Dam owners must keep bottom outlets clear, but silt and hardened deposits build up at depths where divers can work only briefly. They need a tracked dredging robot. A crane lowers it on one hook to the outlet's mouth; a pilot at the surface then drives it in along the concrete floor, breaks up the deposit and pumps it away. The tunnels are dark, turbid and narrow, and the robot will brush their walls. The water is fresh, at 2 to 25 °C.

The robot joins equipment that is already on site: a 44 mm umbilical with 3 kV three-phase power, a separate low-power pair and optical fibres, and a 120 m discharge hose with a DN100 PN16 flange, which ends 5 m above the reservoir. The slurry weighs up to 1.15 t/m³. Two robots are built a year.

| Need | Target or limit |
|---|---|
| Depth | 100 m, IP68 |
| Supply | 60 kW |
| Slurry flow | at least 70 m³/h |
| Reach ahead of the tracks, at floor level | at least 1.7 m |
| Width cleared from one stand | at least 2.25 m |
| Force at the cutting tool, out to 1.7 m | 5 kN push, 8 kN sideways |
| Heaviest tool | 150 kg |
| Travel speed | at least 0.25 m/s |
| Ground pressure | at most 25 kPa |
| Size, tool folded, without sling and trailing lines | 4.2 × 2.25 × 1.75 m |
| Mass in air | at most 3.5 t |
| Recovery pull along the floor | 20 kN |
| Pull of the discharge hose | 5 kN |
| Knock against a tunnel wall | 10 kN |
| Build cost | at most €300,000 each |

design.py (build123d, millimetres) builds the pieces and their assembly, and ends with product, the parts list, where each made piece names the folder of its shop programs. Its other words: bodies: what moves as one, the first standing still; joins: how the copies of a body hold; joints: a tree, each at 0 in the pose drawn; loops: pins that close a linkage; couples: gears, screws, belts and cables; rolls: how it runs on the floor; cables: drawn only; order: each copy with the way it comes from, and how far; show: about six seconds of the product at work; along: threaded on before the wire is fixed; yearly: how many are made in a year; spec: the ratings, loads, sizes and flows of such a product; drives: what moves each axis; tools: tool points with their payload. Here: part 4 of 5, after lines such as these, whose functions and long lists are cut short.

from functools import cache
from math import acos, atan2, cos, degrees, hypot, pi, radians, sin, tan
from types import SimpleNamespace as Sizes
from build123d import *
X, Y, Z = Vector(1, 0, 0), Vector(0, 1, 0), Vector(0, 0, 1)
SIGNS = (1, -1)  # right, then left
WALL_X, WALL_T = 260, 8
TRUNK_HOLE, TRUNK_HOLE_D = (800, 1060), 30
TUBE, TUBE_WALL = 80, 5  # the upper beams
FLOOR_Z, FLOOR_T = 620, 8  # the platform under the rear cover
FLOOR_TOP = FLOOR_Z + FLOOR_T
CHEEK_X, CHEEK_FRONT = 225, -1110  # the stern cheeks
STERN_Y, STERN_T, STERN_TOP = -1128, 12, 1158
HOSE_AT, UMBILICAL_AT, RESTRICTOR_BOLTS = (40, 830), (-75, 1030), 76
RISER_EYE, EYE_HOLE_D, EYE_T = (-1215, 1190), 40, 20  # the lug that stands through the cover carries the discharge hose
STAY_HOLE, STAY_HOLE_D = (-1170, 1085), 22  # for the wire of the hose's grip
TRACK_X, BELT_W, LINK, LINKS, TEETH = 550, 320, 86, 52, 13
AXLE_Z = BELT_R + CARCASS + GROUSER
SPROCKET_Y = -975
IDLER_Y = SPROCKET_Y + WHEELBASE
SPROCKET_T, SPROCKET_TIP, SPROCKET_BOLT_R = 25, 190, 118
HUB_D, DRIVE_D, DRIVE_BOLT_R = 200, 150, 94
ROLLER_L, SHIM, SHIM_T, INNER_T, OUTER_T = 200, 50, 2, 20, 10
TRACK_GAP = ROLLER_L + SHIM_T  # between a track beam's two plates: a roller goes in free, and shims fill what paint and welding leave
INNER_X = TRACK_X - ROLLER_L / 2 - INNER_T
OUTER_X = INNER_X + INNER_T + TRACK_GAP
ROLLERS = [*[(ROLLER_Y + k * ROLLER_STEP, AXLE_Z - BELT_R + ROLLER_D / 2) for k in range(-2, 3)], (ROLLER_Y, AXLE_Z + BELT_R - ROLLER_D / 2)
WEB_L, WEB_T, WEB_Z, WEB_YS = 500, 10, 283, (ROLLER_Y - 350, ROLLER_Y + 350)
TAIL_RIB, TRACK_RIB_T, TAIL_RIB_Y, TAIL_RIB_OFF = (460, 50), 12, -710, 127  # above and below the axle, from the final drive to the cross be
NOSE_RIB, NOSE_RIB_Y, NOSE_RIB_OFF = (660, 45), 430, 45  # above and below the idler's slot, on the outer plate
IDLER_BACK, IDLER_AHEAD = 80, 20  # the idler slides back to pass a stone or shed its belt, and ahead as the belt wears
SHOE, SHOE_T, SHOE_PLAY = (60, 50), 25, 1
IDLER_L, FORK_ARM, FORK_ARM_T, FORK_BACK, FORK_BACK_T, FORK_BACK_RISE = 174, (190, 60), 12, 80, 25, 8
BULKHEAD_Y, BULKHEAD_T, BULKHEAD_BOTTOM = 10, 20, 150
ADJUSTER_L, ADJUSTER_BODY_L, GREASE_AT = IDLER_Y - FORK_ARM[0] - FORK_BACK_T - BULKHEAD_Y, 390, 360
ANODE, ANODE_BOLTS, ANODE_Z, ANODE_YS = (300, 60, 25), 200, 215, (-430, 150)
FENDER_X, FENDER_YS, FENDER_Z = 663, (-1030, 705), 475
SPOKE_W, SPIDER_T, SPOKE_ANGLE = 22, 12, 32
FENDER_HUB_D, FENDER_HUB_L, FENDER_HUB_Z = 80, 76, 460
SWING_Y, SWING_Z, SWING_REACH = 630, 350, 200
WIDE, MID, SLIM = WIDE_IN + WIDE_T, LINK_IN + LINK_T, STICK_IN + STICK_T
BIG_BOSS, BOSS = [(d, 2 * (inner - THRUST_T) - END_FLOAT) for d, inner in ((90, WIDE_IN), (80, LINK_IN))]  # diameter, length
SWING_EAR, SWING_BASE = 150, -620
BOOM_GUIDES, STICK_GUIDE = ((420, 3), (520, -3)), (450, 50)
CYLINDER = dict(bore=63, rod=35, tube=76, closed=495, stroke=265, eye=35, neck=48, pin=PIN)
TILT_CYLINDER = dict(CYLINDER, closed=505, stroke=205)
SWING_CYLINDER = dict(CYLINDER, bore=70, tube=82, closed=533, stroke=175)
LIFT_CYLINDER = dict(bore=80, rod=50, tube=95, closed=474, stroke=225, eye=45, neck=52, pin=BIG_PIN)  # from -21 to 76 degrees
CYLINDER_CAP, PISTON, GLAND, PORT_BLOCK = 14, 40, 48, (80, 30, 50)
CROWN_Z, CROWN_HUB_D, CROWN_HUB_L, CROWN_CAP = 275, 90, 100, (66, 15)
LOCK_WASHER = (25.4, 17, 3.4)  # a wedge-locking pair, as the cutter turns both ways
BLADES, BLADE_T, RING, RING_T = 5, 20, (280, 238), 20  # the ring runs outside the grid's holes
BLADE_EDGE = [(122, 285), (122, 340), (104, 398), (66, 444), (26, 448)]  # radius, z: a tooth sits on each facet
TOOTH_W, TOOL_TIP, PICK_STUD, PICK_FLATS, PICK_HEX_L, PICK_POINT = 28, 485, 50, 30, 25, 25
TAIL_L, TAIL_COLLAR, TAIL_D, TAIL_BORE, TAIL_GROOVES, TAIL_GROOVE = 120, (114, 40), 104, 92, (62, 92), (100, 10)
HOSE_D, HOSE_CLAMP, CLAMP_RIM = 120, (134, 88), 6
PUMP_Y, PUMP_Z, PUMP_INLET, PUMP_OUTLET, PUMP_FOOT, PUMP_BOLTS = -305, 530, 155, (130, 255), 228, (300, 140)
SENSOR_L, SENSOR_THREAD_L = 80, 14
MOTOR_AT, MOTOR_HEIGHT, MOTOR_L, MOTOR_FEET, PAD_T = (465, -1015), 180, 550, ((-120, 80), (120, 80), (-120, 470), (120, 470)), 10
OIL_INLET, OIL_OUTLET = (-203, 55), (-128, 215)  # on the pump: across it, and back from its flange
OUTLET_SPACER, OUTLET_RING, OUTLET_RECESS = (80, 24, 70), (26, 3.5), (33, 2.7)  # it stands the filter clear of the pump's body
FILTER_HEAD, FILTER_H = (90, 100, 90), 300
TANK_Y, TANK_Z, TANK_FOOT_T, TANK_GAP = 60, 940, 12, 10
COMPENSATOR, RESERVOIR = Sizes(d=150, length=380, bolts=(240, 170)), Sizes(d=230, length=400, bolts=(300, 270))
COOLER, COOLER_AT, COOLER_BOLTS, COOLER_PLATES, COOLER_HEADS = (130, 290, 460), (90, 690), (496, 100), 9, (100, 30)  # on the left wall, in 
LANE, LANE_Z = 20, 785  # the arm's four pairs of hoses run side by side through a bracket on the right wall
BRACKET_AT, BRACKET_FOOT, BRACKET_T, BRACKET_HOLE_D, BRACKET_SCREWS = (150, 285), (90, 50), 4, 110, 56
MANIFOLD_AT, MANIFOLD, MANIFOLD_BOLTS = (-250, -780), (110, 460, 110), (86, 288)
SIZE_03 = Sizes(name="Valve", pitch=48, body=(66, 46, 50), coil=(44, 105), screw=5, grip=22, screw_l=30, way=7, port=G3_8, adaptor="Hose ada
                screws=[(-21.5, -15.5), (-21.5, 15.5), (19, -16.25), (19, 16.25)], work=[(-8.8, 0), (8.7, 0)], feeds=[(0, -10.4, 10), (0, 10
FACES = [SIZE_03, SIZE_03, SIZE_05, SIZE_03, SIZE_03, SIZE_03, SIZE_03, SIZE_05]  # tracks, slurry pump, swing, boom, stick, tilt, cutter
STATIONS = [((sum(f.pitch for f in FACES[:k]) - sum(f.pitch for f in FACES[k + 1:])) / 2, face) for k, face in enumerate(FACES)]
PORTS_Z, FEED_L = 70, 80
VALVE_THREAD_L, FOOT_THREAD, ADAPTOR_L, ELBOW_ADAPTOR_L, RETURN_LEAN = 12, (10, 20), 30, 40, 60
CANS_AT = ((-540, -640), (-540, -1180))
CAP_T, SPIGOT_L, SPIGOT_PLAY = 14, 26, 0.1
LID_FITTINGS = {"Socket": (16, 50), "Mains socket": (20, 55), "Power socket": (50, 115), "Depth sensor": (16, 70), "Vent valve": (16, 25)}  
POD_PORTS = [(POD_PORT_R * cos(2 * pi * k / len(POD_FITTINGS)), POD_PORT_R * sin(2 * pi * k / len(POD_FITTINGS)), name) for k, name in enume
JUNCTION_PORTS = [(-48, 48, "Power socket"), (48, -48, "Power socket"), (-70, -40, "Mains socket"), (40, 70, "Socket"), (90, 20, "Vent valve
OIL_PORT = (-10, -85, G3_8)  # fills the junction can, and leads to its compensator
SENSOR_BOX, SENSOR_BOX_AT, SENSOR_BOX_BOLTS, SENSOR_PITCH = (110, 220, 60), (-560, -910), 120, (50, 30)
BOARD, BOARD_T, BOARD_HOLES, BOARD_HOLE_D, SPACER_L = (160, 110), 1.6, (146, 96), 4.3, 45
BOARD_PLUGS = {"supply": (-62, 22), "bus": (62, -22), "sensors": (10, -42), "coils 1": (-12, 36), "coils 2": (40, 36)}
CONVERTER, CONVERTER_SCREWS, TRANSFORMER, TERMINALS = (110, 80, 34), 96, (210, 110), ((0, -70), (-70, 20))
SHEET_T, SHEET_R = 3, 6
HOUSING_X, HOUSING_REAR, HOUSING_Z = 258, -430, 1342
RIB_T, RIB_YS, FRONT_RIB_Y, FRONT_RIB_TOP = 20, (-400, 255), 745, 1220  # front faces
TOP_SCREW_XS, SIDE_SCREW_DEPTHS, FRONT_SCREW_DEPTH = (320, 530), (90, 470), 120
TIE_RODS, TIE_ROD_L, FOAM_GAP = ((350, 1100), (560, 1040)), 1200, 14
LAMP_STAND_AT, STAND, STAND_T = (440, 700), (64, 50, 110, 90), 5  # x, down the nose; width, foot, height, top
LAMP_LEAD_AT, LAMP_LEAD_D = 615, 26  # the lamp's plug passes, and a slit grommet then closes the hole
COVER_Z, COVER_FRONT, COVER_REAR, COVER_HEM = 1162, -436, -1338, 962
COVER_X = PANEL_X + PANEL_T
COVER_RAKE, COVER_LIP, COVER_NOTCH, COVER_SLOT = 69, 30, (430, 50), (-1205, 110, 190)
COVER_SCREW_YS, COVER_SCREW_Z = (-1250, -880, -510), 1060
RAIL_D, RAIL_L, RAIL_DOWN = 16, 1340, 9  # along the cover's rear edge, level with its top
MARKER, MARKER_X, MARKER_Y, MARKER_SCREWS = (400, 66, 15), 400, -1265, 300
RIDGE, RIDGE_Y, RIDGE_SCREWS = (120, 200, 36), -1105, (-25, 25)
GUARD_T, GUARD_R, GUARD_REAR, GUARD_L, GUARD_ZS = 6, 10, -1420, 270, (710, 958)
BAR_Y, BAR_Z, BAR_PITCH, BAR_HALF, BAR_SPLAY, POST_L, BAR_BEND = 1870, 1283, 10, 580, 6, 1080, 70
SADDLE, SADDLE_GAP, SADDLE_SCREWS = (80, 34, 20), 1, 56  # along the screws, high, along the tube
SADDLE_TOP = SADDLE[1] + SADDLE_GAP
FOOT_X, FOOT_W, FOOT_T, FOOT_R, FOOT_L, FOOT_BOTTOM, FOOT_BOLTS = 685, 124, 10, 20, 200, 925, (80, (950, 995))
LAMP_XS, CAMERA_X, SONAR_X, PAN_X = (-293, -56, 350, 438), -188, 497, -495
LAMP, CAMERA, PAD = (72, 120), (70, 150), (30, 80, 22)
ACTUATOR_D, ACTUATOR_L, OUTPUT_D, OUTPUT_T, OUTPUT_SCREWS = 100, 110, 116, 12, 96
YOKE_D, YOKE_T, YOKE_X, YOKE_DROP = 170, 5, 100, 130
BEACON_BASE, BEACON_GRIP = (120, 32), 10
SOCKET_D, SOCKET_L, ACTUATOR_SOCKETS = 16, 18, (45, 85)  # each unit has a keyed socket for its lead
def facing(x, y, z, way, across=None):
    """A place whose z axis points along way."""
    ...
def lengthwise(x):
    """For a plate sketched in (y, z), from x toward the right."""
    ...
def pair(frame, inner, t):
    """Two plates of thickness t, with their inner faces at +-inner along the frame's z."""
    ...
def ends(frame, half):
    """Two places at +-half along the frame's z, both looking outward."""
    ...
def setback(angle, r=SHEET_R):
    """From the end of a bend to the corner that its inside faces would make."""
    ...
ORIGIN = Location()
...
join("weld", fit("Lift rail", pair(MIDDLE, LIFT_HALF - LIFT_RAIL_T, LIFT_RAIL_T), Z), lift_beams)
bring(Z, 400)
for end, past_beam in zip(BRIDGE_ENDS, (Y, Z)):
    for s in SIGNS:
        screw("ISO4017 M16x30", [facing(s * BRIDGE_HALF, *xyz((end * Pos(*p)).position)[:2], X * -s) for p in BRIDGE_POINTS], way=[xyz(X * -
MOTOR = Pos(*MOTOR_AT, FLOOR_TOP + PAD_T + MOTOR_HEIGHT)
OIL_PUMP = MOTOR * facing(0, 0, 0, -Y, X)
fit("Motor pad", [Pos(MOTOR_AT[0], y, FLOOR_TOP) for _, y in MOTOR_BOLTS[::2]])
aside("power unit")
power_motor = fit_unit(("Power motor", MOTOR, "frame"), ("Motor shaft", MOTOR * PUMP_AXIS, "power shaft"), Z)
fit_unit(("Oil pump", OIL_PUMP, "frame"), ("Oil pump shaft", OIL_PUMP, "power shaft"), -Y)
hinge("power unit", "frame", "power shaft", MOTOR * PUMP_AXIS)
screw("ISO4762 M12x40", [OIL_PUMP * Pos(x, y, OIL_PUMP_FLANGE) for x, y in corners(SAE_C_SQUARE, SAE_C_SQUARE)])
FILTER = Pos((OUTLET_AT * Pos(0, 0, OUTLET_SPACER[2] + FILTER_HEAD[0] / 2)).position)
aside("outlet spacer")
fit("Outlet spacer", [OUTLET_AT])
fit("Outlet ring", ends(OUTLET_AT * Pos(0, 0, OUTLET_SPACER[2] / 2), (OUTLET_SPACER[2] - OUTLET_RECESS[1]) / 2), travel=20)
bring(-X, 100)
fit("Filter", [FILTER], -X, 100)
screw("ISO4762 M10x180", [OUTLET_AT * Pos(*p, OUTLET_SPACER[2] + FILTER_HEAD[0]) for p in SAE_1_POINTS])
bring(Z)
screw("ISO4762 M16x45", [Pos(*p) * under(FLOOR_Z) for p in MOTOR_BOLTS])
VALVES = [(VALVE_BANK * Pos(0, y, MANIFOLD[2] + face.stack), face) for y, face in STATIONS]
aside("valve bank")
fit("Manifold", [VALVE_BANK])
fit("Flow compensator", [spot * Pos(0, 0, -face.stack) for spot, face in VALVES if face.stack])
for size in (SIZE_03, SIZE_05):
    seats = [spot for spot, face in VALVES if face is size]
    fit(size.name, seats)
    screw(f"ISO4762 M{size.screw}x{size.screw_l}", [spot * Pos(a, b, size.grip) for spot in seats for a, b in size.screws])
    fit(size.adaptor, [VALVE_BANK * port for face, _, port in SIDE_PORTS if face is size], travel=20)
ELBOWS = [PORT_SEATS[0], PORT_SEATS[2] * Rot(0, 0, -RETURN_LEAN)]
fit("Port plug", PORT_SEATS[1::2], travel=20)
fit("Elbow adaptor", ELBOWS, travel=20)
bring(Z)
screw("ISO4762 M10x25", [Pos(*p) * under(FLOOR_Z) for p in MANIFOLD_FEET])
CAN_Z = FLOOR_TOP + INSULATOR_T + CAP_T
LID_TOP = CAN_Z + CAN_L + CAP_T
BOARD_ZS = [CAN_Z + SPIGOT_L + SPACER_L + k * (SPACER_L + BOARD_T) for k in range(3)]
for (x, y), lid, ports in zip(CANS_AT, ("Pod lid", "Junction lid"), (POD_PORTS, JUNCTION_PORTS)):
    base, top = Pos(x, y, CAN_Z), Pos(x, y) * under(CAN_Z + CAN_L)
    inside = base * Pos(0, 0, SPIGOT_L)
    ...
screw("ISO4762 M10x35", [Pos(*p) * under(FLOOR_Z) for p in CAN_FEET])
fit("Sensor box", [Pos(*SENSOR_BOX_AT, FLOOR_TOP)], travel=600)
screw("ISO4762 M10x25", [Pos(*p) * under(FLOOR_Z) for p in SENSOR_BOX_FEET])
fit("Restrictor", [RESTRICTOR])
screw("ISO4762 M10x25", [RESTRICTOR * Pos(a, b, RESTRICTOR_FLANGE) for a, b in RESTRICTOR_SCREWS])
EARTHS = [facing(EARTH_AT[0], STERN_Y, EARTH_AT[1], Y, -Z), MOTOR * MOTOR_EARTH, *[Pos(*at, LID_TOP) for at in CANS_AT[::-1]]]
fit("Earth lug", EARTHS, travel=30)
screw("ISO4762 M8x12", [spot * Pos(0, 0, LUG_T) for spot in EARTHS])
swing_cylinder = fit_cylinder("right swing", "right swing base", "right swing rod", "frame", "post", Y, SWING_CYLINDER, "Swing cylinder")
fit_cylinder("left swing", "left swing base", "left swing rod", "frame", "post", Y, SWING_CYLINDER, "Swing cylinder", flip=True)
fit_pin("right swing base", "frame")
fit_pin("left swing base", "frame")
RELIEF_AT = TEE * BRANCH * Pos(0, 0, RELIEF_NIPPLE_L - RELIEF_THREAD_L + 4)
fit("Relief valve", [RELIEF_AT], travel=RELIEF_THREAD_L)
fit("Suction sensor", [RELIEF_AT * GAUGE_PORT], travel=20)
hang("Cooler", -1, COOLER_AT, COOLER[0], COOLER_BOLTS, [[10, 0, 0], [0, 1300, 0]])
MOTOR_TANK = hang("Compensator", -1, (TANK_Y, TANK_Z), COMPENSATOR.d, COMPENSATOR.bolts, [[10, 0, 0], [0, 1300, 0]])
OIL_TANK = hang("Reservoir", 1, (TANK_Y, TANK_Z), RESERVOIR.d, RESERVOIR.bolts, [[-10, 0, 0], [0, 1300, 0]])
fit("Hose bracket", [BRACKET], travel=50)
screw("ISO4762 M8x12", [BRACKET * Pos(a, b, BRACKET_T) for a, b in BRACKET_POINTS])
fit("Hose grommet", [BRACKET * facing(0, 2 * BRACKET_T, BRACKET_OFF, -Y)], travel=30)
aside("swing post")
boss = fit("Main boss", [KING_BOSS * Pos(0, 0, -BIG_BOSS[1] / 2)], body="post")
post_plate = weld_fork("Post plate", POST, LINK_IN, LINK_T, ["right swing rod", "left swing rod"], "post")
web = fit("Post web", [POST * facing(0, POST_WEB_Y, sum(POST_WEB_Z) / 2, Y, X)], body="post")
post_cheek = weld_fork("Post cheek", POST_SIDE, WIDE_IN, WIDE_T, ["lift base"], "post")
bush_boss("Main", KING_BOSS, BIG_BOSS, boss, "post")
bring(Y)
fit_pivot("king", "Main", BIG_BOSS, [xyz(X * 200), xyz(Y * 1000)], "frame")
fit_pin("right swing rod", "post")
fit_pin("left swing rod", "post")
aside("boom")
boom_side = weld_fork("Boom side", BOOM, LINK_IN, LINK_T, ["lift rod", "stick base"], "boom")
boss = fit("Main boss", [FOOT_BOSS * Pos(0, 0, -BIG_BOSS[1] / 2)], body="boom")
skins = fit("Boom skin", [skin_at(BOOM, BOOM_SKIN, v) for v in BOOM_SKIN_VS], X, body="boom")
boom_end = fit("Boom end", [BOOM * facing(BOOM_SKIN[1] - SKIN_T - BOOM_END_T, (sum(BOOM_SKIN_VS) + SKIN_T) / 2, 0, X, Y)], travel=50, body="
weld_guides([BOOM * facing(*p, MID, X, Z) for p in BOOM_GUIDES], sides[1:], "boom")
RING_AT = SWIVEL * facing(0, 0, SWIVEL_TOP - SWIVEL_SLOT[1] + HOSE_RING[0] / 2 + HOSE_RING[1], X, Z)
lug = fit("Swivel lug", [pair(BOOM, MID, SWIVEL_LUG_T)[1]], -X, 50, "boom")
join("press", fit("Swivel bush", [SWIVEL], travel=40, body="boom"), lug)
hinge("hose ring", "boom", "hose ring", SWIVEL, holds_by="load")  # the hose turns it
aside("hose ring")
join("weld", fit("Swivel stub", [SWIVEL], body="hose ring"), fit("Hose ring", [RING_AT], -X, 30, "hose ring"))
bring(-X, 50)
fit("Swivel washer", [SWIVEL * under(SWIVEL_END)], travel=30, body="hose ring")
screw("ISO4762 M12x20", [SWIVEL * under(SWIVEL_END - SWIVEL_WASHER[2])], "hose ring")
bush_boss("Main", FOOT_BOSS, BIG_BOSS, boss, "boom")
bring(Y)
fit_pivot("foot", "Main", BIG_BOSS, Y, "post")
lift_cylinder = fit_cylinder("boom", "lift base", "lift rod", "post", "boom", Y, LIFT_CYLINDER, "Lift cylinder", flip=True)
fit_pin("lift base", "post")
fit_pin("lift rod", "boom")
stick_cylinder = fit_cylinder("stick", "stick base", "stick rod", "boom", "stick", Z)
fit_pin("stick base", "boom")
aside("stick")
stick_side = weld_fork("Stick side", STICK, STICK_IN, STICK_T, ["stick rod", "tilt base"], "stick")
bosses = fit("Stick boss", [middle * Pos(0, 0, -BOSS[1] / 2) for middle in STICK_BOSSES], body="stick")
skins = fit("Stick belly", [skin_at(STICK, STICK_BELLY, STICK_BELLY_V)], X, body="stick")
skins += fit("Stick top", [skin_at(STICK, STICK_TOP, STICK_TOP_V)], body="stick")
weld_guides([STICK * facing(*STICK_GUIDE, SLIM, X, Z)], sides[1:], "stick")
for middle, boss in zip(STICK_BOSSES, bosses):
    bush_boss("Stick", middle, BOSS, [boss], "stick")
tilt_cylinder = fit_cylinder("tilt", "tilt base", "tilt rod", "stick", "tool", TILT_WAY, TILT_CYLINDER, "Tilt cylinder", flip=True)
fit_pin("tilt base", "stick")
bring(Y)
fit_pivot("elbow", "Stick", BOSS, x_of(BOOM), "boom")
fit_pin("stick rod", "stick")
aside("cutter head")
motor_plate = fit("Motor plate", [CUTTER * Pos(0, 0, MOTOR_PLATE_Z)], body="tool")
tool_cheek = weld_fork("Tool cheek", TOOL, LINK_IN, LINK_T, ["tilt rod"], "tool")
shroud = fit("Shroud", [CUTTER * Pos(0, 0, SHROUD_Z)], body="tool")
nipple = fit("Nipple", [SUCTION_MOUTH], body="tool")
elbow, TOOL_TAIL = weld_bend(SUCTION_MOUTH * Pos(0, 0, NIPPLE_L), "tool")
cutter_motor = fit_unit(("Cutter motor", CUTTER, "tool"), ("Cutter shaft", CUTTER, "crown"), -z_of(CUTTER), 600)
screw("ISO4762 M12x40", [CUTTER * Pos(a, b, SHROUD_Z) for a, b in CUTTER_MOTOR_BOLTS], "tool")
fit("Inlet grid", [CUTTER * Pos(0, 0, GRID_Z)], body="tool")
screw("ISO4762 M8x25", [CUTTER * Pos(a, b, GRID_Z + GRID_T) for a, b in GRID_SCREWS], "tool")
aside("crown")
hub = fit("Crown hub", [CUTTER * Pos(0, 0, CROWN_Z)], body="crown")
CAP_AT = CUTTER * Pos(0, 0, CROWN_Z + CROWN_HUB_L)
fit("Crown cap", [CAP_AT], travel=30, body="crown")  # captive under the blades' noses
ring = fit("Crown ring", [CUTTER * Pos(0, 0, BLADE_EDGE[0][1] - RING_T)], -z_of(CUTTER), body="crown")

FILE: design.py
for k in range(BLADES):
    plane = CUTTER * Rot(0, 0, 360 * (k + 0.5) / BLADES) * Plane.XZ.location
    blade = fit("Crown blade", [plane * Pos(0, 0, -BLADE_T / 2)], z_of(CUTTER), body="crown")
    join("weld", blade, hub + ring)
    for a, b in zip(map(Vector, BLADE_EDGE), map(Vector, BLADE_EDGE[1:])):
        along = TOOTH_W / 2 + ((b - a).length - TOOTH_W) * k / (BLADES - 1)  # staggered from blade to blade, so that they cut the whole face
        seat = plane * facing(*(a + (b - a).normalized() * along), a - b, -Z)
        join("weld", fit("Tooth", [seat], Plane(seat).y_dir, 40, "crown"), blade)
bring(z_of(CUTTER), 150)
fit("Lock washer", [CAP_AT * Pos(0, 0, CROWN_CAP[1])], travel=120, body="crown")
fit("Pilot pick", [CAP_AT * Pos(0, 0, CROWN_CAP[1] + LOCK_WASHER[2])], travel=150, body="crown")
bring(x_of(STICK))
fit_pivot("wrist", "Stick", BOSS, -Plane(TOOL).y_dir, "tool")
fit_pin("tilt rod", "tool")

# ---- Fender wheels
for k, (x, y) in enumerate((s * FENDER_X, y) for y in FENDER_YS for s in SIGNS):
    name, middle = f"fender {k + 1}", Pos(x, y, FENDER_Z) * Rot(0, 0, SPOKE_ANGLE)
    hinge(name, "frame", name, middle)
    aside(name)
    spider = fit("Fender spider", [middle * Pos(0, 0, -SPIDER_T / 2)], body=name)
    hub = fit("Fender hub", [Pos(x, y, FENDER_HUB_Z)], body=name)
    join("weld", hub + fit("Fender rim", [middle], body=name), spider)
    press_bushes("Fender bush", Pos(x, y, FENDER_HUB_Z + FENDER_HUB_L / 2), FENDER_HUB_L, hub, name)
    fit("Fender axle", [Pos(x, y, FLOOR_Z - TUBE)], -Z, 100)
    bring(-Z)
    screw("ISO4762 M20x110", [Pos(x, y, FLOOR_TOP if y < 0 else FLOOR_Z)])

# ---- Track units
final_drives, couples = {}, []
for s, side in zip(SIGNS, ("right", "left")):
    out = X * s
    at = lambda y, z, x=TRACK_X: facing(s * x, y, z, out, Y)
    wheel = lambda name, y, z: hinge(name, "frame", name, facing(s * TRACK_X, y, z, -X))
    aside(f"{side} track")
    plates = fit("Inner track plate", [pair(MIDDLE, INNER_X, INNER_T)[s < 0]])
    tail_ribs = [facing(s * INNER_X, TAIL_RIB_Y, AXLE_Z + a * TAIL_RIB_OFF, Z * s, Y) * Pos(0, 0, -TRACK_RIB_T / 2) for a in SIGNS]
    join("weld", fit("Tail rib", tail_ribs, -out, 60), plates)
    webs = fit("Track web", [Pos(s * (OUTER_X - TRACK_GAP / 2), y, WEB_Z) for y in WEB_YS], out)
    bulkhead = fit("Bulkhead", [facing(s * TRACK_X, BULKHEAD_Y - BULKHEAD_T / 2, AXLE_Z, Y * s, Z) * Pos(0, 0, -BULKHEAD_T / 2)], out)
    plates += fit("Outer track plate", [pair(MIDDLE, OUTER_X, OUTER_T)[s < 0]], out)
    join("weld", plates, webs + bulkhead)
    join("weld", bulkhead, webs[1:])
    nose_ribs = [facing(s * (OUTER_X + OUTER_T), NOSE_RIB_Y, AXLE_Z + a * NOSE_RIB_OFF, Z * -s, Y) * Pos(0, 0, -TRACK_RIB_T / 2) for a in SIGNS]
    join("weld", fit("Nose rib", nose_ribs, out, 60), plates[1:])

    # The spring is caged at 30 kN, above the belt's pull at a stall; grease sets the tension, and is let out to change the belt
    fork, idler, foot = f"{side} fork", at(IDLER_Y, AXLE_Z), facing(s * TRACK_X, BULKHEAD_Y, AXLE_Z, Y, out)
    aside(fork)
    back = fit("Fork back", [facing(s * TRACK_X, BULKHEAD_Y + ADJUSTER_L, AXLE_Z, Y, Z)], body=fork)
    join("weld", fit("Fork arm", pair(idler, IDLER_L / 2, FORK_ARM_T), Y, 50, fork), back)
    adjuster = fit_unit(("Adjuster body", foot, "frame"), ("Adjuster rod", foot, fork), -Y)
    screw("ISO4762 M16x45", [foot * Pos(0, 0, ADJUSTER_L + FORK_BACK_T)], fork)
    bring(Y, 850)
    screw("ISO4017 M16x45", [foot * under(-BULKHEAD_T)])
    joints.append({"name": f"{side} recoil", "type": "slide", "on": "frame", "moves": fork, "at": xyz(idler.position), "axis": xyz(Y), "range": [-IDLER_BACK, 0], "holds_by": adjuster})
    hinge(f"{side} idler", fork, f"{side} idler", facing(*idler.position, -X))
    fit_unit(("Idler shaft", idler, fork), ("Idler", idler, f"{side} idler"), Y)
    shoes = ends(idler, IDLER_L / 2 + FORK_ARM_T)
    fit("Idler shoe", shoes, travel=50, body=fork)
    screw("ISO4017 M16x65", [shoe * Pos(0, 0, SHOE_T) for shoe in shoes], fork)

    for k, (y, z) in enumerate(ROLLERS):
        name, way = f"{side} roller {k + 1}", Z if z > AXLE_Z else -Z
        wheel(name, y, z)
        fit_unit(("Roller shaft", at(y, z), "frame"), ("Roller", at(y, z), name), way, 200)
        fit("Roller shim", [facing(s * (OUTER_X - SHIM_T), y, z, out, -way)], way, 80)
    screw("ISO4017 M16x40", [facing(s * x, y, z, out * a) for x, a in ((INNER_X, -1), (OUTER_X + OUTER_T, 1)) for y, z in ROLLERS])
    wheel(f"{side} track", SPROCKET_Y, AXLE_Z)
    drive = at(SPROCKET_Y, AXLE_Z)
    final_drives[side] = fit_unit(("Drive case", drive, "frame"), ("Drive hub", drive, f"{side} track"), out)
    screw("ISO4762 M12x35", [drive * Pos(*p) * under(INNER_X - TRACK_X) for p in DRIVE_BOLTS])
    sprocket = fit("Sprocket", [Pos(s * TRACK_X, SPROCKET_Y, AXLE_Z) * lengthwise(-SPROCKET_T / 2)], out, body=f"{side} track")
    screw("ISO4762 M12x45", [drive * Pos(a, b, SPROCKET_T / 2) for a, b in SPROCKET_BOLTS], f"{side} track")
    belt = copy_of("Belt", Pos(s * TRACK_X, SPROCKET_Y, AXLE_Z) * MIDDLE, "frame")
    bench[-1].append({"put": [belt], "in_place": "wound"})  # it is laid on with the idler slid back, and runs with its wheels
    couples += [{"follows": name, "drive": f"{side} track", "between": [bodies[name][0], *sprocket], "belt": belt}
                for name in (f"{side} idler", *[f"{side} roller {k + 1}" for k in range(len(ROLLERS))])]
    fit("Anode", [at(y, ANODE_Z, OUTER_X + OUTER_T) for y in ANODE_YS])
    screw("ISO4762 M10x35", [at(y, z, OUTER_X + OUTER_T + ANODE[2]) for y, z in ANODE_POINTS])
    bring(out)
    screw("ISO4017 M16x35", [facing(s * CROSS_BEAM_L / 2, y, z, -out) for y, z in BEAM_BOLT_POINTS], way=[xyz(-out * 100), xyz(Z * -170), xyz(Y * 2000)])

# ---- Foam and housings
fit("Wall grommet", [facing(s * WALL_X, *TRUNK_HOLE, X * s) for s in SIGNS], travel=30)
LAMP_PLACES, post_seats = [], []
for s, hand in zip(SIGNS, ("Right", "Left")):
    fit("Rear foam", [across(s, RIB_YS[1] - RIB_T, REAR_FOAM_L)], Z, 800)
    fit("Front foam", [across(s, FRONT_RIB_Y - RIB_T, FRONT_FOAM_L)], Z, 800)
    screw(f"ROD M12x{TIE_ROD_L}", [facing(s * x, (FRONT_RIB_Y + RIB_YS[0] - RIB_T + TIE_ROD_L) / 2, z, Y) for x, z in TIE_RODS])
    screw("ISO7040 M12", [facing(s * x, y, z, way) for x, z in TIE_RODS for y, way in ((FRONT_RIB_Y, Y), (RIB_YS[0] - RIB_T, -Y))])
    aside(f"{hand.lower()} bar foot")
    foot = fit(f"{hand} bar foot", [ORIGIN])
    post_seats += fit("Post seat", [clamp * Rot(180, 0, 0) * ROUND_TUBE for clamp in CLAMPS[s]], z_of(BAR))
    join("weld", foot, post_seats[-2:])
    bring(Y)
    screw("ISO4762 M10x25", [facing(s * x, FRONT_RIB_Y + FOOT_T, z, Y) for x, z in FOOT_BOLT_POINTS])

    aside(f"{hand.lower()} housing")
    fit(f"{hand} housing", [ORIGIN])
    stand = NOSE * Pos(s * LAMP_STAND_AT[0], LAMP_STAND_AT[1], SHEET_T)
    lamp = stand * Pos(0, 3 * STAND_T + STAND[3] / 2 + 4, STAND[2])
    LAMP_PLACES.append(lamp)
    fit("Lead grommet", [NOSE * Pos(s * LAMP_STAND_AT[0], LAMP_LEAD_AT)], travel=30)
    fit("Lamp stand", [stand])
    screw("ISO4762 M8x20", [stand * Pos(a, b, STAND_T) for a, b in STAND_SCREWS])
    screw("ISO7040 M8", [stand * Pos(a, b) * under(-SHEET_T) for a, b in STAND_SCREWS])
    fit("Lamp", [lamp])
    screw("ISO4762 M8x16", [lamp * Pos(*p) * under(-STAND_T) for p in SADDLE_POINTS])
    bring(Z, 800)
    normal = Vector(s * SIDE_NORMAL.X, 0, SIDE_NORMAL.Z)
    screw("ISO7380 M8x20", [Pos(s * x, y, HOUSING_Z + SHEET_T) for x in TOP_SCREW_XS for y in RIB_MIDDLES]
          + [facing(s * on_side(depth)[0], y, on_side(depth)[1], normal) * Pos(0, 0, SHEET_T) for y, depth in SIDE_SCREWS])


# ---- The camera bar
def clamp_on_bar(name, spot):
    """The unit sits on the bar at spot's +z, and a saddle draws it on from the other side, at 13 N m a screw."""
    unit = fit(name, [spot * Pos(0, 0, SADDLE_GAP)], travel=50)
    join("clamp", unit + fit("Saddle", [spot * Rot(180, 0, 0) * ROUND_TUBE], -z_of(spot), 40), bar)
    screw("ISO4762 M8x50", [spot * Pos(*p) * under(-SADDLE_TOP) for p in SADDLE_POINTS])


ON_BAR = lambda x: Pos(x, BAR_Y, BAR_Z)
BELOW_BAR = lambda x: ON_BAR(x) * Rot(0, 180, 0)
PAN = BELOW_BAR(PAN_X) * Pos(0, 0, SADDLE_GAP)
YOKE = PAN * Pos(0, 0, OUTPUT_Z) * Rot(0, 0, 180)
TILT = YOKE * facing(YOKE_X, 0, YOKE_DROP, -X, Z)
TILT_CAMERA = TILT * Pos(0, 0, OUTPUT_Z)
hinge("camera pan", "frame", "yoke", PAN, range=[-160, 160])
hinge("camera tilt", "yoke", "camera", TILT, range=[-80, 80])

aside("camera bar")
bar = fit("Camera bar", [BAR])
for x in LAMP_XS:
    clamp_on_bar("Lamp", ON_BAR(x))
clamp_on_bar("Camera", BELOW_BAR(CAMERA_X))
clamp_on_bar("Sonar", BELOW_BAR(SONAR_X))
pan_actuator = fit_unit(("Actuator case", PAN, "frame"), ("Actuator output", PAN, "yoke"), -Z)
join("clamp", pan_actuator[:1] + fit("Saddle", [ON_BAR(PAN_X) * ROUND_TUBE], Z), bar)
fit("Beacon", [ON_BAR(PAN_X) * Pos(0, 0, SADDLE_TOP)])
screw("ISO4762 M8x60", [ON_BAR(PAN_X) * Pos(a, b, SADDLE_TOP + BEACON_GRIP) for a, b in SADDLE_POINTS])
fit("Yoke", [YOKE], body="yoke")
screw("ISO4762 M8x16", [YOKE * Pos(a, b, YOKE_T) for a, b in OUTPUT_POINTS], "yoke")
tilt_actuator = fit_unit(("Actuator case", TILT * Rot(0, 0, 90), "yoke"), ("Actuator output", TILT * Rot(0, 0, 90), "camera"), -Z)
screw("ISO4762 M8x20", [TILT * Rot(0, 0, 90) * Pos(*p) * under(-YOKE_T) for p in SADDLE_POINTS], "yoke")
fit("Tilt camera", [TILT_CAMERA * Rot(0, 0, -90)], body="camera")  # it looks ahead at pan 0
screw("ISO4762 M8x20", [TILT_CAMERA * Rot(0, 0, 90) * Pos(a, b, CAMERA_EARS) for a, b in OUTPUT_POINTS], "camera")
bring(z_of(BAR))
join("clamp", post_seats + fit("Post saddle", [clamp * ROUND_TUBE for s in SIGNS for clamp in CLAMPS[s]], z_of(BAR)), bar)
screw("ISO4762 M8x50", [clamp * Pos(a, b, SADDLE_TOP) for s in SIGNS for clamp in CLAMPS[s] for a, b in SADDLE_POINTS])

# ---- Guards, rear cover and sling
fit("Guard", [Pos(s * (CHEEK_X + GUARD_W / 2), GUARD_REAR + GUARD_T, GUARD_ZS[0]) for s in SIGNS], -Y)
screw("ISO7380 M10x16", [facing(s * x, y, z, X * s * a) for s in SIGNS for x, a in ((COVER_X + GUARD_T, 1), (CHEEK_X - GUARD_T, -1)) for y, z in GUARD_SCREWS])
aside("rear cover")
STERN_SLOPE = Pos(0, COVER_REAR, COVER_Z) * Rot(COVER_RAKE, 0, 0)
join("weld", fit("Rear cover", [ORIGIN]), fit("Cover rail", [STERN_SLOPE * facing(-RAIL_L / 2, -RAIL_DOWN, SHEET_T + RAIL_D / 2, X)], z_of(STERN_SLOPE), 50))
MARKERS = [Pos(s * MARKER_X, MARKER_Y, COVER_Z + SHEET_T) for s in SIGNS]
fit("Marker", MARKERS)
screw("ISO7380 M4x12", [marker * Pos(*p) * under(-SHEET_T) for marker in MARKERS for p in MARKER_POINTS])
fit("Ridge", [Pos(0, RIDGE_Y, COVER_Z + SHEET_T)])
screw("TAPPING 4.8x16", [Pos(a, RIDGE_Y + b) * under(COVER_Z) for a, b in RIDGE_POINTS])
bring(Z)
screw("ISO7380 M8x12", [facing(s * (COVER_X + SHEET_T), y, COVER_SCREW_Z, X * s) for s in SIGNS for y in COVER_SCREW_YS])
fit("Sling", [pin_frame("sling")], Z, body="sling")
hinge("sling", "frame", "sling", pin_frame("sling"), slack=True)
fit_pin("sling", "frame")




def waypoint(body, frame, at, way, spread=None):
    """A point of a line, given in frame, with its heading and the way from it to either hose of a pair."""
    way = Vector(way).normalized()
    spread = Z.cross(way) if spread is None else Vector(spread)
    turned_by = lambda v: (frame * Pos(v)).position - frame.position
    return body, (frame * Pos(Vector(at))).position, turned_by(way), turned_by(spread)


def run(d, corner_points, spread=(0, 0, 0), frame=ORIGIN, body="frame"):
    """The waypoints of straights that bends of 3.4 d join."""
    points = [Vector(p) for p in corner_points]
    ways = [(b - a).normalized() for a, b in zip(points, points[1:])]
    path = []
    for corner, before, after in zip(points[1:], ways, ways[1:]):
        angle, r = before.get_angle(after), 3.4 * d
        back, sag = setback(angle, r), r / cos(radians(angle / 2)) - r
        path += [(corner - before * back, before), (corner + (after - before).normalized() * sag, before + after), (corner + after * back, after)]
    square = lambda at, way: waypoint(body, frame, at, way, Vector(spread) - way * way.dot(Vector(spread)))
    return [square(points[0], ways[0]), *[waypoint(body, frame, at, way, spread) for at, way in path], square(points[-1], ways[-1])]


def on_link(body, frame, x, *spots):
    """Waypoints (along, across, heading) beside a link, x from the arm's middle."""
    return [waypoint(body, frame, (u, v, x), (cos(radians(a)), sin(radians(a)))) for u, v, a in spots]


cables = []


def line(d, path, finish="black rubber", side=0):
    cables.append({"d": d, "finish": finish, "through": [[body, xyz(at + spread * side), xyz(way)] for body, at, way, spread in path]})


def over(d, start, height, *corner_points):
    """Rises from a socket to a height, crosses, and goes on by the corners."""
    a, b = Vector(start), Vector(corner_points[0])
    return run(d, [a, (a.X, a.Y, height), (b.X, b.Y, height), *corner_points])


def on_tail(tail, outward=1, body="frame"):
    return [waypoint(body, tail, (0, 0, z), Z * outward, X) for z in (TAIL_COLLAR[1], TAIL_L)[::outward]]


def free(*spots, body="frame"):
    return [waypoint(body, ORIGIN, at, way, (0, 0, 0)) for at, way in spots]


# ---- Slurry: shroud, suction hose, pump, stern, and up to the surface
GREY_HOSE, TAN_HOSE = "#8e8e88 rubber", "#b07a4c rubber"
# The suction hose is a corrugated one, for 0.9 bar of vacuum and bends of 200, and 2.48 m long between its tails. Its arch is its slack, which slides
# through the boom's ring: it is never taut, and bends to 240 at the tightest
# The blades wipe the grid. If it is blinded all the same, the relief valve holds the suction to 0.75 bar and the sensor beside it has the controller
# stop the pump: the riser's column, heavier than water, then runs back and flushes the grid.
SUCTION_ARCH = [((-87, 398, 950), (-0.05, 0.03, 1)), ((-70, 443, 1184), (0.1, 0.41, 0.91)), ((-48, 727, 1405), (-0.02, 0.98, 0.17)), ((-154, 1132, 1224), (-0.39, 0.48, -0.87))]
line(HOSE_D, [*on_tail(SUCTION), *free(*SUCTION_ARCH), waypoint("hose ring", RING_AT, (0, 0, 0), Z, X),
              *free(((-262, 1617, 713), (-0.14, 0.97, -0.22)), body="stick"), *on_tail(TOOL_TAIL, -1, "tool")], TAN_HOSE)
leaving, arriving = on_tail(DISCHARGE), on_tail(SPOOL, -1)
a, b = leaving[-1][1], arriving[0][1]
line(HOSE_D, leaving + free(((a + b) / 2, (b - a).normalized() * 2 * abs((b - a).normalized().Y) + Y)) + arriving, GREY_HOSE)
line(HOSE_D, on_tail(RISER) + free(((50, -1620, 690), (0.03, -0.72, -0.7)), ((58, -1810, 250), (0, -0.12, -1)), ((58, -1825, 20), -Z)), GREY_HOSE)

line(6, free(((EYE_T / 2, *STAY_HOLE), (0.5, -0.6, -0.4)), ((30, -1225, 1045), (0.05, -0.82, -0.56)), ((47, -1520, 845), (0.05, -0.82, -0.56))), "stainless steel")  # the grip's wire

# ---- Oil: pump, filter, manifold, cooler, reservoir, pump. Pressure DN25 (4.6 m/s), return DN32 (2.8 m/s), suction DN50 (1.1 m/s).
# The pump gives 135 L/min at 210 bar, the motor's 355 N m. The slurry pump's 68 come first, and its flow compensator and the cutter's
# hold what is set at any load. The controller takes what swing (11), boom, stick, tilt (8 each) and tracks (14 each) ask from the cutter's 65.
# At worst 30 kW are throttled into heat: cooler and wetted casings shed 1.15 kW/K, so the oil stays 26 K above the water.
PRESSURE_D, RETURN_D, SUCTION_D, PUMP_DRAIN_D, MAIN_DRAIN_D, DRAIN_D, FILL_D = 38, 44, 62, 28, 20, 16, 10
PRESSURE_PORT, TANK_PORT = [(elbow * Pos(ELBOW_ADAPTOR_L, 0, ELBOW_ADAPTOR_L)).position for elbow in ELBOWS]
TANK_REAR, INLET_Z, COOLER_REAR = TANK_Y - RESERVOIR.length / 2, MOTOR.position.Z, COOLER_AT[0] - COOLER[2] / 2
pump_inlet, filter_outlet = OIL_PUMP * Pos(OIL_INLET[0], 0, OIL_INLET[1] - 45), FILTER.position + Y * FILTER_HEAD[1] / 2
line(PRESSURE_D, run(PRESSURE_D, [filter_outlet, filter_outlet + Y * 300, PRESSURE_PORT + X * 135, PRESSURE_PORT]))  # straight for 100 at each crimped end
corner = TANK_PORT + x_of(ELBOWS[1]) * 155
line(RETURN_D, run(RETURN_D, [TANK_PORT, corner, (corner.X, COOLER_REAR, 810)]))
line(RETURN_D, run(RETURN_D, [(COOLER[0] + TANK_GAP - WALL_X, -115, 670), (OIL_TANK.X, -125, 670), (OIL_TANK.X, -94, TANK_Z - RESERVOIR.d / 2 + 7)]))
line(SUCTION_D, free(((208, TANK_REAR, 905), -Y), ((224, -270, 905), -Y), ((226, -520, 905), -Y), (pump_inlet.position + Y * 80, -Y), (pump_inlet.position, -Y)))
# Case drains: the oil pump has its own, DN19. Both track motors and the slurry pump's motor (DN10) join one line, DN12; the cutter's goes up the arm.
line(PUMP_DRAIN_D, run(PUMP_DRAIN_D, [(MOTOR_AT[0], -1075, INLET_Z + OIL_PUMP_BODY[1] / 2), (MOTOR_AT[0], -1075, 1002), (232, -1075, 1002), (232, -330, 1002), (200, -190, 1002), (200, TANK_REAR, 1002)]))
DRIVE_FACE, DRIVE_PORTS_Z, COLLECTOR = TRACK_X + DRIVE_END, AXLE_Z + 55, (222, -860, AXLE_Z + 55)
for s, x in zip(SIGNS, (COLLECTOR[0], 100)):
    line(DRAIN_D, run(DRAIN_D, [(s * DRIVE_FACE, SPROCKET_Y + 20, DRIVE_PORTS_Z), (x, SPROCKET_Y + 20, DRIVE_PORTS_Z), COLLECTOR]))
line(DRAIN_D, run(DRAIN_D, [(0, -740, PUMP_Z - 70), (0, -740, 310), COLLECTOR]))
line(MAIN_DRAIN_D, run(MAIN_DRAIN_D, [COLLECTOR, (222, -780, DRIVE_PORTS_Z), (222, -680, 345), (222, -110, 345), (222, -110, 868)]))
# One compensator holds the final drives' gear oil 0.5 bar above the water, the other the motor's and the junction can's
GEAR_TANK_REAR, MOTOR_TANK_REAR = [middle - Y * COMPENSATOR.length / 2 for middle in (GEAR_TANK, MOTOR_TANK)]
for s in SIGNS:
    x, y = GEAR_TANK.X + s * 25, SPROCKET_Y - 25
    line(FILL_D, run(FILL_D, [(s * DRIVE_FACE, y, DRIVE_PORTS_Z), (x, y, DRIVE_PORTS_Z), (x, y, GEAR_TANK.Z), GEAR_TANK_REAR + X * s * 25]))
CAN_OIL = Vector(*CANS_AT[1], LID_TOP + ADAPTOR_L) + Vector(OIL_PORT[:2])
line(FILL_D, run(FILL_D, [MOTOR_TANK_REAR - X * 30, (MOTOR_TANK.X - 30, -1000, TANK_Z), (-380, -1080, 1015), (-430, -1300, 1015), (CAN_OIL.X, CAN_OIL.Y, 1015), CAN_OIL]))
line(FILL_D, run(FILL_D, [MOTOR_TANK_REAR + X * 30, (MOTOR_TANK.X + 30, -580, TANK_Z), (-60, -620, 1045), (MOTOR_AT[0], -620, 1045), (MOTOR_AT[0], -620, INLET_Z + 150)]))

# Rails
#   3 kV three-phase, 13 A: surface transformer, contactor and insulation monitor, umbilical, junction can, 55 kW motor.
#   3 kV instrument pair, 0.4 A: its own breaker at the surface, umbilical, junction can, 1 kVA transformer. It stays on when the motor stops.
#   230 V, 3 A: transformer, fused, to the pod's converter, on sockets that no other plug fits.
#   24 V, 25 A: converter, fused, to controller, driver boards and both trunks.  5 V, 0.1 A: each driver board's regulator, for its logic alone.
#   Sensors' 5 V, 0.1 A: a second, short-proof regulator on each board, behind its own fuse, and in the sensor box a resettable fuse for each lead.
#   A pinched or flooded lead thus loses its own sensor only, and the pilot works that axis by eye.
#   Earth: the umbilical's core to the stud on the stern plate, and from there to the motor and both cans' lids; inside, from lid to base.
# Drives
#   Tracks, slurry pump, swing: valves 1 to 4, on driver board 1. Boom, stick, tilt, cutter: valves 5 to 8, on board 2. Each valve has
#   two coils (0.8 or 1.1 A) on one lead, a fuse and a shunt of its own, and one pair of hoses; the board regulates the coil's current.
#   The track brakes and load-holding valves open on that pair's pressure.
#   Pan and tilt (0.5 A each) hold their own drivers and encoders: 24 V and RS-485 from the controller, by the left trunk.
# Sensors
#   Speed pickups, in-rod sensors, and the pressure of cutter and slurry pump: a lead between each pair of hoses, by the sensor box to its driver board.
#   Suction pressure: a lead along the right wall, by the sensor box to the fifth input of board 2, as board 1 has the leak probe there.
#   Three oil levels and the oil's temperature (warning at 60 C, stop at 70): by the sensor box to the controller, which holds the attitude sensor.
#   Depth: a sensor through the pod's lid, to the controller. Leak probe: on driver board 1.
#   Lamps (1.25 A each), cameras, sonar and beacon: the controller's switched outputs and network, by the trunk on their side.
# Stop
#   The two-channel button is at the surface and opens the motor's contactor. With no link each board cuts its coils' 24 V, the valves centre, the brakes set.
POD_SOCKETS, JUNCTION_SOCKETS = [[(a + x, b + y, LID_TOP + LID_FITTINGS[name][1]) for x, y, name in ports] for (a, b), ports in zip(CANS_AT, (POD_PORTS, JUNCTION_PORTS))]
SENSOR_SOCKET, RIGHT_SOCKET, LEFT_SOCKET, FIBRE_SOCKET, SUPPLY_SOCKET, *VALVE_SOCKETS = POD_SOCKETS[:7]
BOX_SOCKETS = [(SENSOR_BOX_AT[0] + x, SENSOR_BOX_AT[1] + y, FLOOR_TOP + SENSOR_BOX[2] + SOCKET_L) for x, y in SENSOR_POINTS]
POWER_D, LEAD_D, TRUNK_D, ORANGE = 24, 8, 14, "#d2691e rubber"

ARMOUR_END = (UMBILICAL_AT[0], STERN_Y, UMBILICAL_AT[1])
line(44, free((ARMOUR_END, -Y), ((UMBILICAL_AT[0], STERN_Y - STERN_T - RESTRICTOR_L, UMBILICAL_AT[1]), -Y), ((-30, -1625, 860), (0.15, -0.65, -0.75)),
              ((-18, -1790, 480), (0, -0.25, -1)), ((-22, -1840, 20), -Z)), "#a39e90 rubber")
feed, outlet = JUNCTION_SOCKETS[1], JUNCTION_SOCKETS[0]
line(POWER_D, run(POWER_D, [ARMOUR_END, (UMBILICAL_AT[0], -1030, UMBILICAL_AT[1]), (-330, -1030, 1110), (*feed[:2], 1110), feed]), ORANGE)
gland = (MOTOR * Pos(MOTOR_GLAND) * Pos(5, 0)).position
line(POWER_D, run(POWER_D, [outlet, (*outlet[:2], 1110), (-300, gland.Y, 1110), (-90, gland.Y, 1065), (270, gland.Y, 1065), (350, gland.Y, gland.Z), gland]), ORANGE)
line(12, run(12, [JUNCTION_SOCKETS[2], (*JUNCTION_SOCKETS[2][:2], 1010), (-650, outlet[1], 1010), (*SUPPLY_SOCKET[:2], 1010), SUPPLY_SOCKET]))
line(LEAD_D, over(LEAD_D, JUNCTION_SOCKETS[3], 1030, FIBRE_SOCKET))
for k, (spot, face) in enumerate(VALVES):
    line(LEAD_D, over(LEAD_D, VALVE_SOCKETS[k // 4], 988, (spot * Pos(valve_plug(face))).position))
line(TRUNK_D, over(TRUNK_D, BOX_SOCKETS[11], 1060, SENSOR_SOCKET))
for socket, face in zip(BOX_SOCKETS[8:10], (MOTOR_TANK_REAR + Z * 50, Vector(60, TANK_REAR, TANK_Z + 70))):
    line(LEAD_D, run(LEAD_D, [socket, (*socket[:2], 1078), (-160, -470, 1078), (face.X, -220, face.Z), face]))
line(LEAD_D, over(LEAD_D, BOX_SOCKETS[10], 1040, (-60, -815, 595), (20, -815, 595), GEAR_TANK_REAR + (0, -70, 45), GEAR_TANK_REAR + Z * 45))
gauge = (RELIEF_AT * GAUGE_PORT * Pos(0, 0, SENSOR_L + SOCKET_L)).position
line(LEAD_D, over(LEAD_D, BOX_SOCKETS[12], 1020, (-380, -460, 645), (250, -460, 645), (250, gauge.Y + 45, gauge.Z), gauge + Y * 45, gauge))
STUD, MOTOR_LUG, *LID_LUGS = [(spot * Pos(LUG_BARREL)).position for spot in EARTHS]
EARTH_D, EARTH = 6, "#8cb81e plastic"
line(EARTH_D, run(EARTH_D, [(UMBILICAL_AT[0] - 18, STERN_Y, UMBILICAL_AT[1]), (UMBILICAL_AT[0] - 18, STERN_Y + 60, UMBILICAL_AT[1]), STUD + Y * 36, STUD]), EARTH)
line(EARTH_D, run(EARTH_D, [STUD, STUD + Y * 60, (-330, STUD.Y + 60, 985), (*xyz(LID_LUGS[0])[:2], 985), LID_LUGS[0]]), EARTH)
line(EARTH_D, run(EARTH_D, [STUD, STUD + Y * 60, (*xyz(MOTOR_LUG)[:2], 1090), MOTOR_LUG]), EARTH)
line(EARTH_D, over(EARTH_D, LID_LUGS[0], 995, LID_LUGS[1]), EARTH)

# ---- Each valve's pair of hoses, with the sensor lead between them
WORK_X, WORK_Z, DIAGONAL = MANIFOLD_AT[0] + MANIFOLD[0] / 2 + ADAPTOR_L, FLOOR_TOP + PORTS_Z, (1, 0, 1)
PORT_YS = [MANIFOLD_AT[1] + y + face.work[0][1] for y, face in STATIONS]


def service(station, x, corner_points, spread, beyond=()):
    """From a valve's ports across to x, by the corners, and on by the waypoints beyond."""
    y, face = PORT_YS[station], FACES[station]
    path = run(face.hose, [(WORK_X, y, WORK_Z), (x, y, WORK_Z), *corner_points], spread) + list(beyond)
    for side in SIGNS:
        line(face.hose, path, side=side * face.spread)
    _, joint, way, _ = path[7 if spread == Z else 4]
    above = joint - way * 60 if spread == Z else joint + Z * 200
    line(LEAD_D, over(LEAD_D, BOX_SOCKETS[station], 1005, *[above] * (spread == Z), joint)[:-1] + path[7 if spread == Z else 4:])


def ram_port(name, sizes=CYLINDER):
    """Into the right-hand face of a cylinder's valve block."""
    barrel_at = cylinder_places[name]
    s = z_of(barrel_at).X
    u, v = sizes["neck"] + CYLINDER_CAP + PORT_BLOCK[0] / 2, (sizes["tube"] + PORT_BLOCK[1]) / 2
    return [waypoint(f"{name} barrel", barrel_at, (u, v, s * w), Z * -s, X) for w in (PORT_BLOCK[2], PORT_BLOCK[2] / 2)]


for station, s in enumerate(SIGNS):
    y, top = SPROCKET_Y + 20, AXLE_Z + DRIVE_D / 2 - 8
    service(station, 25 * s - 60, [(25 * s - 60, y, 360), (350 * s, y, 360), (350 * s, y, top)], DIAGONAL)
y = PORT_YS[2]
service(2, -25, [(-25, y, PUMP_Z), (-25, PUMP_Y + PUMP_END, PUMP_Z)], DIAGONAL)
PORT_U = CYLINDER["neck"] + CYLINDER_CAP + PORT_BLOCK[0] / 2
SWING_PORT = (SWING_EAR - SWING_CYLINDER["tube"] / 2, SWING_Y + SWING_BASE + PORT_U)
y = PORT_YS[3]
service(3, -95, [(-95, y, 385), (-95, -690, 385), (-215, -520, 385), (-215, -200, 385), (0, -90, SWING_Z), (0, 10, SWING_Z)], DIAGONAL,
        [waypoint("left swing barrel", ORIGIN, (PORT_BLOCK[1] - SWING_PORT[0], SWING_PORT[1], SWING_Z), -X, Z)])
x, top = SWING_PORT[0] - PORT_BLOCK[1] / 2, SWING_Z + PORT_BLOCK[2] / 2
cross_over = run(SIZE_03.hose, [(-x, SWING_PORT[1], top), (-x, SWING_PORT[1], top + 65), (x, SWING_PORT[1], top + 65), (x, SWING_PORT[1], top)], Y)
for side in SIGNS:  # one cylinder pushes while the other pulls
    line(SIZE_03.hose, [("left swing barrel" if p[1].X < 0 else "right swing barrel", *p[1:]) for p in cross_over], side=side * SIZE_03.spread)

# The stick cylinder's lines leap from the bracket to the boom's back. Their loop pays out as the boom goes down and swings
STICK_LOOP = [("frame", (450, 1080, 155), (0, 1, -0.1)), ("frame", (565, 1195, 115), (1, 0, -0.3)), ("frame", (680, 1080, 65), (0, -1, -0.2)), ("post", (685, 890, 25), (0.15, -1, -0.2))]
for k, station in enumerate(range(4, 8)):
    near, x = -30 - k * LANE, BRACKET_AT[0] + (1.5 - k) * LANE
    guided = MID + (47 if k == 2 else 24)
    lane = 158 if k == 0 else guided
    loop = on_link("frame", MIDDLE, x, (480, 870, 50), (580, 905, -10)) + on_link("post", MIDDLE, lane, (690, 690, -80), (735, 510, -60))
    up_boom = loop + on_link("post", MIDDLE, lane, (840, 455, 10)) + on_link("boom", BOOM, guided, *[(*p, 0) for p in BOOM_GUIDES], (830, 50, -35))
    beyond = [
        loop + on_link("post", MIDDLE, lane, (850, 425, -20), (960, 365, -40)) + ram_port("boom", LIFT_CYLINDER),
        on_link("frame", MIDDLE, x, (450, 895, 90)) + [waypoint(body, MIDDLE, at, way) for body, at, way in STICK_LOOP]
        + [waypoint("stick barrel", cylinder_places["stick"], (PORT_U, CYLINDER["tube"] / 2 + PORT_BLOCK[1], 0), -Y, X)],
        up_boom + on_link("stick", STICK, guided, (150, 20, -25)) + ram_port("tilt", TILT_CYLINDER),
        up_boom + on_link("stick", STICK, SLIM + 24, (*STICK_GUIDE, 0)) + on_link("stick", STICK, 140, (700, 20, 20))
        + on_link("tool", TOOL, 185, (-130, 170, 180)) + [waypoint("tool", CUTTER, (-100, 0, -260), X, -Y)],
    ][k]
    service(station, near, [(near, -495, WORK_Z), (near, -385, LANE_Z), (near, -60, LANE_Z), (x, 200, LANE_Z), (x, 340, LANE_Z)], Z, beyond)
beside = [(body, at + X * 23 + spread * 31, way, spread) for body, at, way, spread in beyond[1:-1]]  # the cutter's drain, which also compensates its bearings
line(DRAIN_D, free(((x + 23, TANK_Y + RESERVOIR.length / 2, TANK_Z), Y)) + beside + [waypoint("tool", CUTTER, (-100, 0, -295), X, Y)])

# ---- The trunks, along the walls and up the posts, and their moulded branches
BEHIND_BAR, trunks = -50, {}


def on_post(s, back, lift):
    return (BAR * Pos(s * (BAR_HALF + POST_WAY.X * back), POST_WAY.Y * back, lift)).position


def branch(x, back, z):
    """From the top of the nearer post, along the crossbar and round into the back of a unit."""
    s, back = 1 if x > 0 else -1, back + SOCKET_L
    spots = [((s * 520, BEHIND_BAR - 40, 10), (-s, 0.7, 0)), ((x + s * 130, BEHIND_BAR, 10), X * -s)] if abs(x) < 300 else [((s * 555, -175, 0), (-s, 1.5, 0))]
    if abs(x) < 400:
        spots.append(((x + s * 45, -back - 45, 0.8 * z), (-s, 0, z / 250)))
    line(LEAD_D, trunks[s][-1:] + [waypoint("frame", ON_BAR(0), at, way) for at, way in [*spots, ((x, -back, z), Y)]])


for s, socket, lamp in zip(SIGNS, (RIGHT_SOCKET, LEFT_SOCKET), LAMP_PLACES):
    (y, z), x = TRUNK_HOLE, s * (WALL_X - 56)
    to_bay = [socket, (*socket[:2], z), (x, -480, z), (x, y, z)]
    up_post = [on_post(s, *spot) for spot in ((POST_L + 15, 46), (900, 46), (780, 25), (260, 25))]
    trunks[s] = run(TRUNK_D, [*to_bay, (s * 530, y, z), (s * 605, y - 10, 1135), *up_post])
    line(TRUNK_D, trunks[s])
    hole = NOSE * Pos(s * LAMP_STAND_AT[0], LAMP_LEAD_AT)
    line(LEAD_D, [*run(TRUNK_D, [*to_bay, (s * 340, y, z)]), *[waypoint("frame", hole, (0, 0, h), Z) for h in (-40, 85)], waypoint("frame", lamp, (0, -LAMP[1] / 2 - SOCKET_L, LAMP_Z), Y)])
for x in LAMP_XS:
    branch(x, LAMP[1] / 2, LAMP_Z + SADDLE_GAP)
branch(CAMERA_X, CAMERA[1] / 2, -LAMP_Z - SADDLE_GAP)
branch(SONAR_X, SONAR_SOCKET[0], -SONAR_SOCKET[1] - SADDLE_GAP)
branch(PAN_X, ACTUATOR_D / 2, -ACTUATOR_SOCKETS[0] - SADDLE_GAP)
line(LEAD_D, trunks[-1][-1:] + [waypoint("frame", ON_BAR(PAN_X) * BEACON_TURN, (0, -BEACON_SOCKET[0] - SOCKET_L, BEACON_SOCKET[1] + SADDLE_TOP), Y)])
OUT = ACTUATOR_D / 2 + SOCKET_L  # the two loops hang slack for the whole of pan and tilt
line(LEAD_D, [waypoint("frame", PAN, (0, -OUT, ACTUATOR_SOCKETS[1]), -Y), waypoint("frame", PAN, (0, -150, 200), Z, X), waypoint("yoke", YOKE, (25, 128, 235), (0.2, -0.7, 0.7)),
              waypoint("yoke", YOKE, (48, 45, 258), (0.2, -1, 0)), waypoint("yoke", TILT, (OUT, 0, ACTUATOR_SOCKETS[0]), -X)])
line(LEAD_D, [waypoint("yoke", TILT, (OUT, 0, ACTUATOR_SOCKETS[1]), X), waypoint("yoke", TILT, (170, 90, 105), (0, 1, 0.25)),
              waypoint("camera", TILT_CAMERA, (90, 180, 25), (-1, 0, 0.25)), waypoint("camera", TILT_CAMERA, (0, 65 + SOCKET_L, CAMERA_Z), -Y)])

# ---- Inside the cans. Each wire from a lid goes half a turn or more round the can, so that the lid lifts 150 mm and a hand reaches the plugs
POD, JUNCTION = [Pos(*at) for at in CANS_AT]
PINS_Z, INSIDE_Z = LID_TOP - CAP_T - SPIGOT_L - 2, CAN_Z + SPIGOT_L


def wire(start, end, angle=None, d=3, can=POD, finish="red plastic", rim=112):
    """Between two plugs, round the boards' edge; each is (x, y, z, the height at which its wire leaves sideways)."""
    way = lambda p: [p[:3]] + [(*p[:2], p[3])] * (p[2] != p[3])
    on_rim = lambda a, z: (rim * cos(a), rim * sin(a), z)
    if start[2] == PINS_Z:
        first = atan2(start[1], start[0]) + 0.7
        sweep_angle = (atan2(end[1], end[0]) - first - 0.75 * pi) % (2 * pi) + 0.75 * pi
        steps = int(sweep_angle / 0.6) + 1
        middle = [on_rim(first + sweep_angle * k / steps, start[3] + (end[3] - start[3]) * k / steps) for k in range(steps + 1)]
    else:
        angle = atan2(start[1] + end[1], start[0] + end[0]) if angle is None else radians(angle)
        middle = [on_rim(angle, start[3]), on_rim(angle, end[3])] * (abs(start[3] - end[3]) > 30)
    line(d, run(d, way(start) + middle + way(end)[::-1], frame=can), finish)


pins = lambda k, ports=POD_PORTS, drop=12: (*ports[k][:2], PINS_Z, PINS_Z - drop)
plug = lambda name, level: (*BOARD_PLUGS[name], BOARD_ZS[level] + BOARD_T, BOARD_ZS[level] + 34)
level_with = lambda z: lambda x, y: (x, y, z, z)
controller, converter = level_with(BOARD_ZS[0] + 14), level_with(INSIDE_Z + CONVERTER[2] / 2)
wire(pins(4), converter(-40, -10))  # live, neutral and earth
wire(converter(0, 40), controller(0, 40))
for k, spot in ((0, (60, 0)), (1, (30, 40)), (2, (-20, 40)), (3, (-60, 10)), (7, (0, -40))):
    wire(pins(k), controller(*spot))
for level in (1, 2):
    wire(converter(-40, 10 * level), plug("supply", level))
    wire(controller(60, -10 * level), plug("bus", level))
    wire(pins(0), plug("sensors", level))
    for name in ("coils 1", "coils 2"):
        wire(pins(4 + level), plug(name, level))
wire(plug("sensors", 1), (20, -70, INSIDE_Z, INSIDE_Z + 14), -70)  # the leak probe: two bare ends on the floor
TERMINAL_Z = INSIDE_Z + TRANSFORMER[1] + 20
for k, (x, y) in zip((1, 2), TERMINALS):  # the instrument pair in, 230 V out
    wire(pins(k, JUNCTION_PORTS, 20), (x, y, TERMINAL_Z, TERMINAL_Z + 20), d=5, can=JUNCTION, finish=ORANGE)
wire(pins(1, JUNCTION_PORTS), (3, 0, INSIDE_Z + 33, TERMINAL_Z + 15), can=JUNCTION, finish=EARTH)  # to the transformer's screw, in the base
for k, d, drop, finish, offsets in ((0, 6.5, 30, ORANGE, (-13, 0, 13)), (3, 3, 12, "yellow plastic", (0,))):  # the motor's three cores and the fibres stay on the lid
    for off in offsets:
        first, last = [(JUNCTION * Pos(*JUNCTION_PORTS[n][:2], PINS_Z) * Rot(0, 0, 45) * Pos(off, 0)).position for n in (1, k)]
        line(d, over(d, first, PINS_Z - drop, last), finish)

def copies(name, piece):
    return [place * piece for place in places[name]]


if __name__ == "__main__":
    assembly = Compound(children=[
        *copies("Wall", make_wall()),  # Wall
        *copies("Cross beam", make_cross_beam()),  # Cross beam
        *copies("Swing bracket", make_swing_bracket()),  # Swing bracket
        *copies("Swing web", make_swing_web()),  # Swing web
        *copies("Swing anchor", make_swing_anchor()),  # Swing anchor
        *copies("Link sleeve", make_link_sleeve()),  # Link sleeve
        *copies("Pump bed", make_pump_bed()),  # Pump bed
        *copies("Lift beam", make_lift_beam()),  # Lift beam
        *copies("Beam flange", make_beam_flange()),  # Beam flange
        *copies("Rear beam", make_rear_beam()),  # Rear beam
        *copies("Floor bearer", make_floor_bearer()),  # Floor bearer
        *copies("Outrigger", make_outrigger()),  # Outrigger
        *copies("Sill", make_sill()),  # Sill
        *copies("Sill post", make_sill_post()),  # Sill post
        *copies("Gusset", make_gusset()),  # Gusset
        *copies("Crush tube", make_crush_tube()),  # Crush tube
        *copies("Platform", make_platform()),  # Platform
        *copies("Stern cheek", make_stern_cheek()),  # Stern cheek
        *copies("Stern plate", make_stern_plate()),  # Stern plate
        *copies("Side panel", make_side_panel()),  # Side panel
        *copies("Hose tail", make_hose_tail()),  # Hose tail
        *copies("Tow lug", make_tow_lug()),  # Tow lug
        *copies("Lift rail", make_lift_rail()),  # Lift rail
        *copies("Riser lug", make_riser_lug()),  # Riser lug
        *copies("Bridge pad", make_bridge_pad()),  # Bridge pad
        *copies("Bridge plate", make_bridge_plate()),  # Bridge plate
        *copies("Edge trim", make_edge_trim()),  # Edge trim
        *copies("Ballast plate", make_ballast_plate()),  # Ballast plate
        *copies("Hose clamp", make_hose_clamp()),  # Hose clamp
        *copies("Pump casing", make_pump_casing()),  # Pump casing
        *copies("Impeller", make_impeller()),  # Impeller
        *copies("Gasket", make_gasket()),  # Gasket
        *copies("Pipe flange", make_pipe_flange()),  # Pipe flange
        *copies("Nipple", make_nipple()),  # Nipple
        *copies("Elbow", pipe_bend(*BENDS["Elbow"])),  # Elbow
        *copies("Half elbow", pipe_bend(*BENDS["Half elbow"])),  # Half elbow
        *copies("Tee", make_tee()),  # Tee
        *copies("Relief nipple", make_relief_nipple()),  # Relief nipple
        *copies("Relief valve", make_relief_valve()),  # Relief valve
        *copies("Suction sensor", make_suction_sensor()),  # Suction sensor
        *copies("Motor pad", make_motor_pad()),  # Motor pad
        *copies("Power motor", make_power_motor()),  # Power motor
        *copies("Motor shaft", make_motor_shaft()),  # Motor shaft
        *copies("Oil pump", make_oil_pump()),  # Oil pump
        *copies("Oil pump shaft", make_oil_pump_shaft()),  # Oil pump shaft
        *copies("Outlet spacer", make_outlet_spacer()),  # Outlet spacer
        *copies("Outlet ring", o_ring(*OUTLET_RING)),  # Outlet ring
        *copies("Filter", make_filter()),  # Filter
        *copies("Manifold", make_manifold()),  # Manifold
        *copies("Valve", valve(SIZE_03)),  # Valve
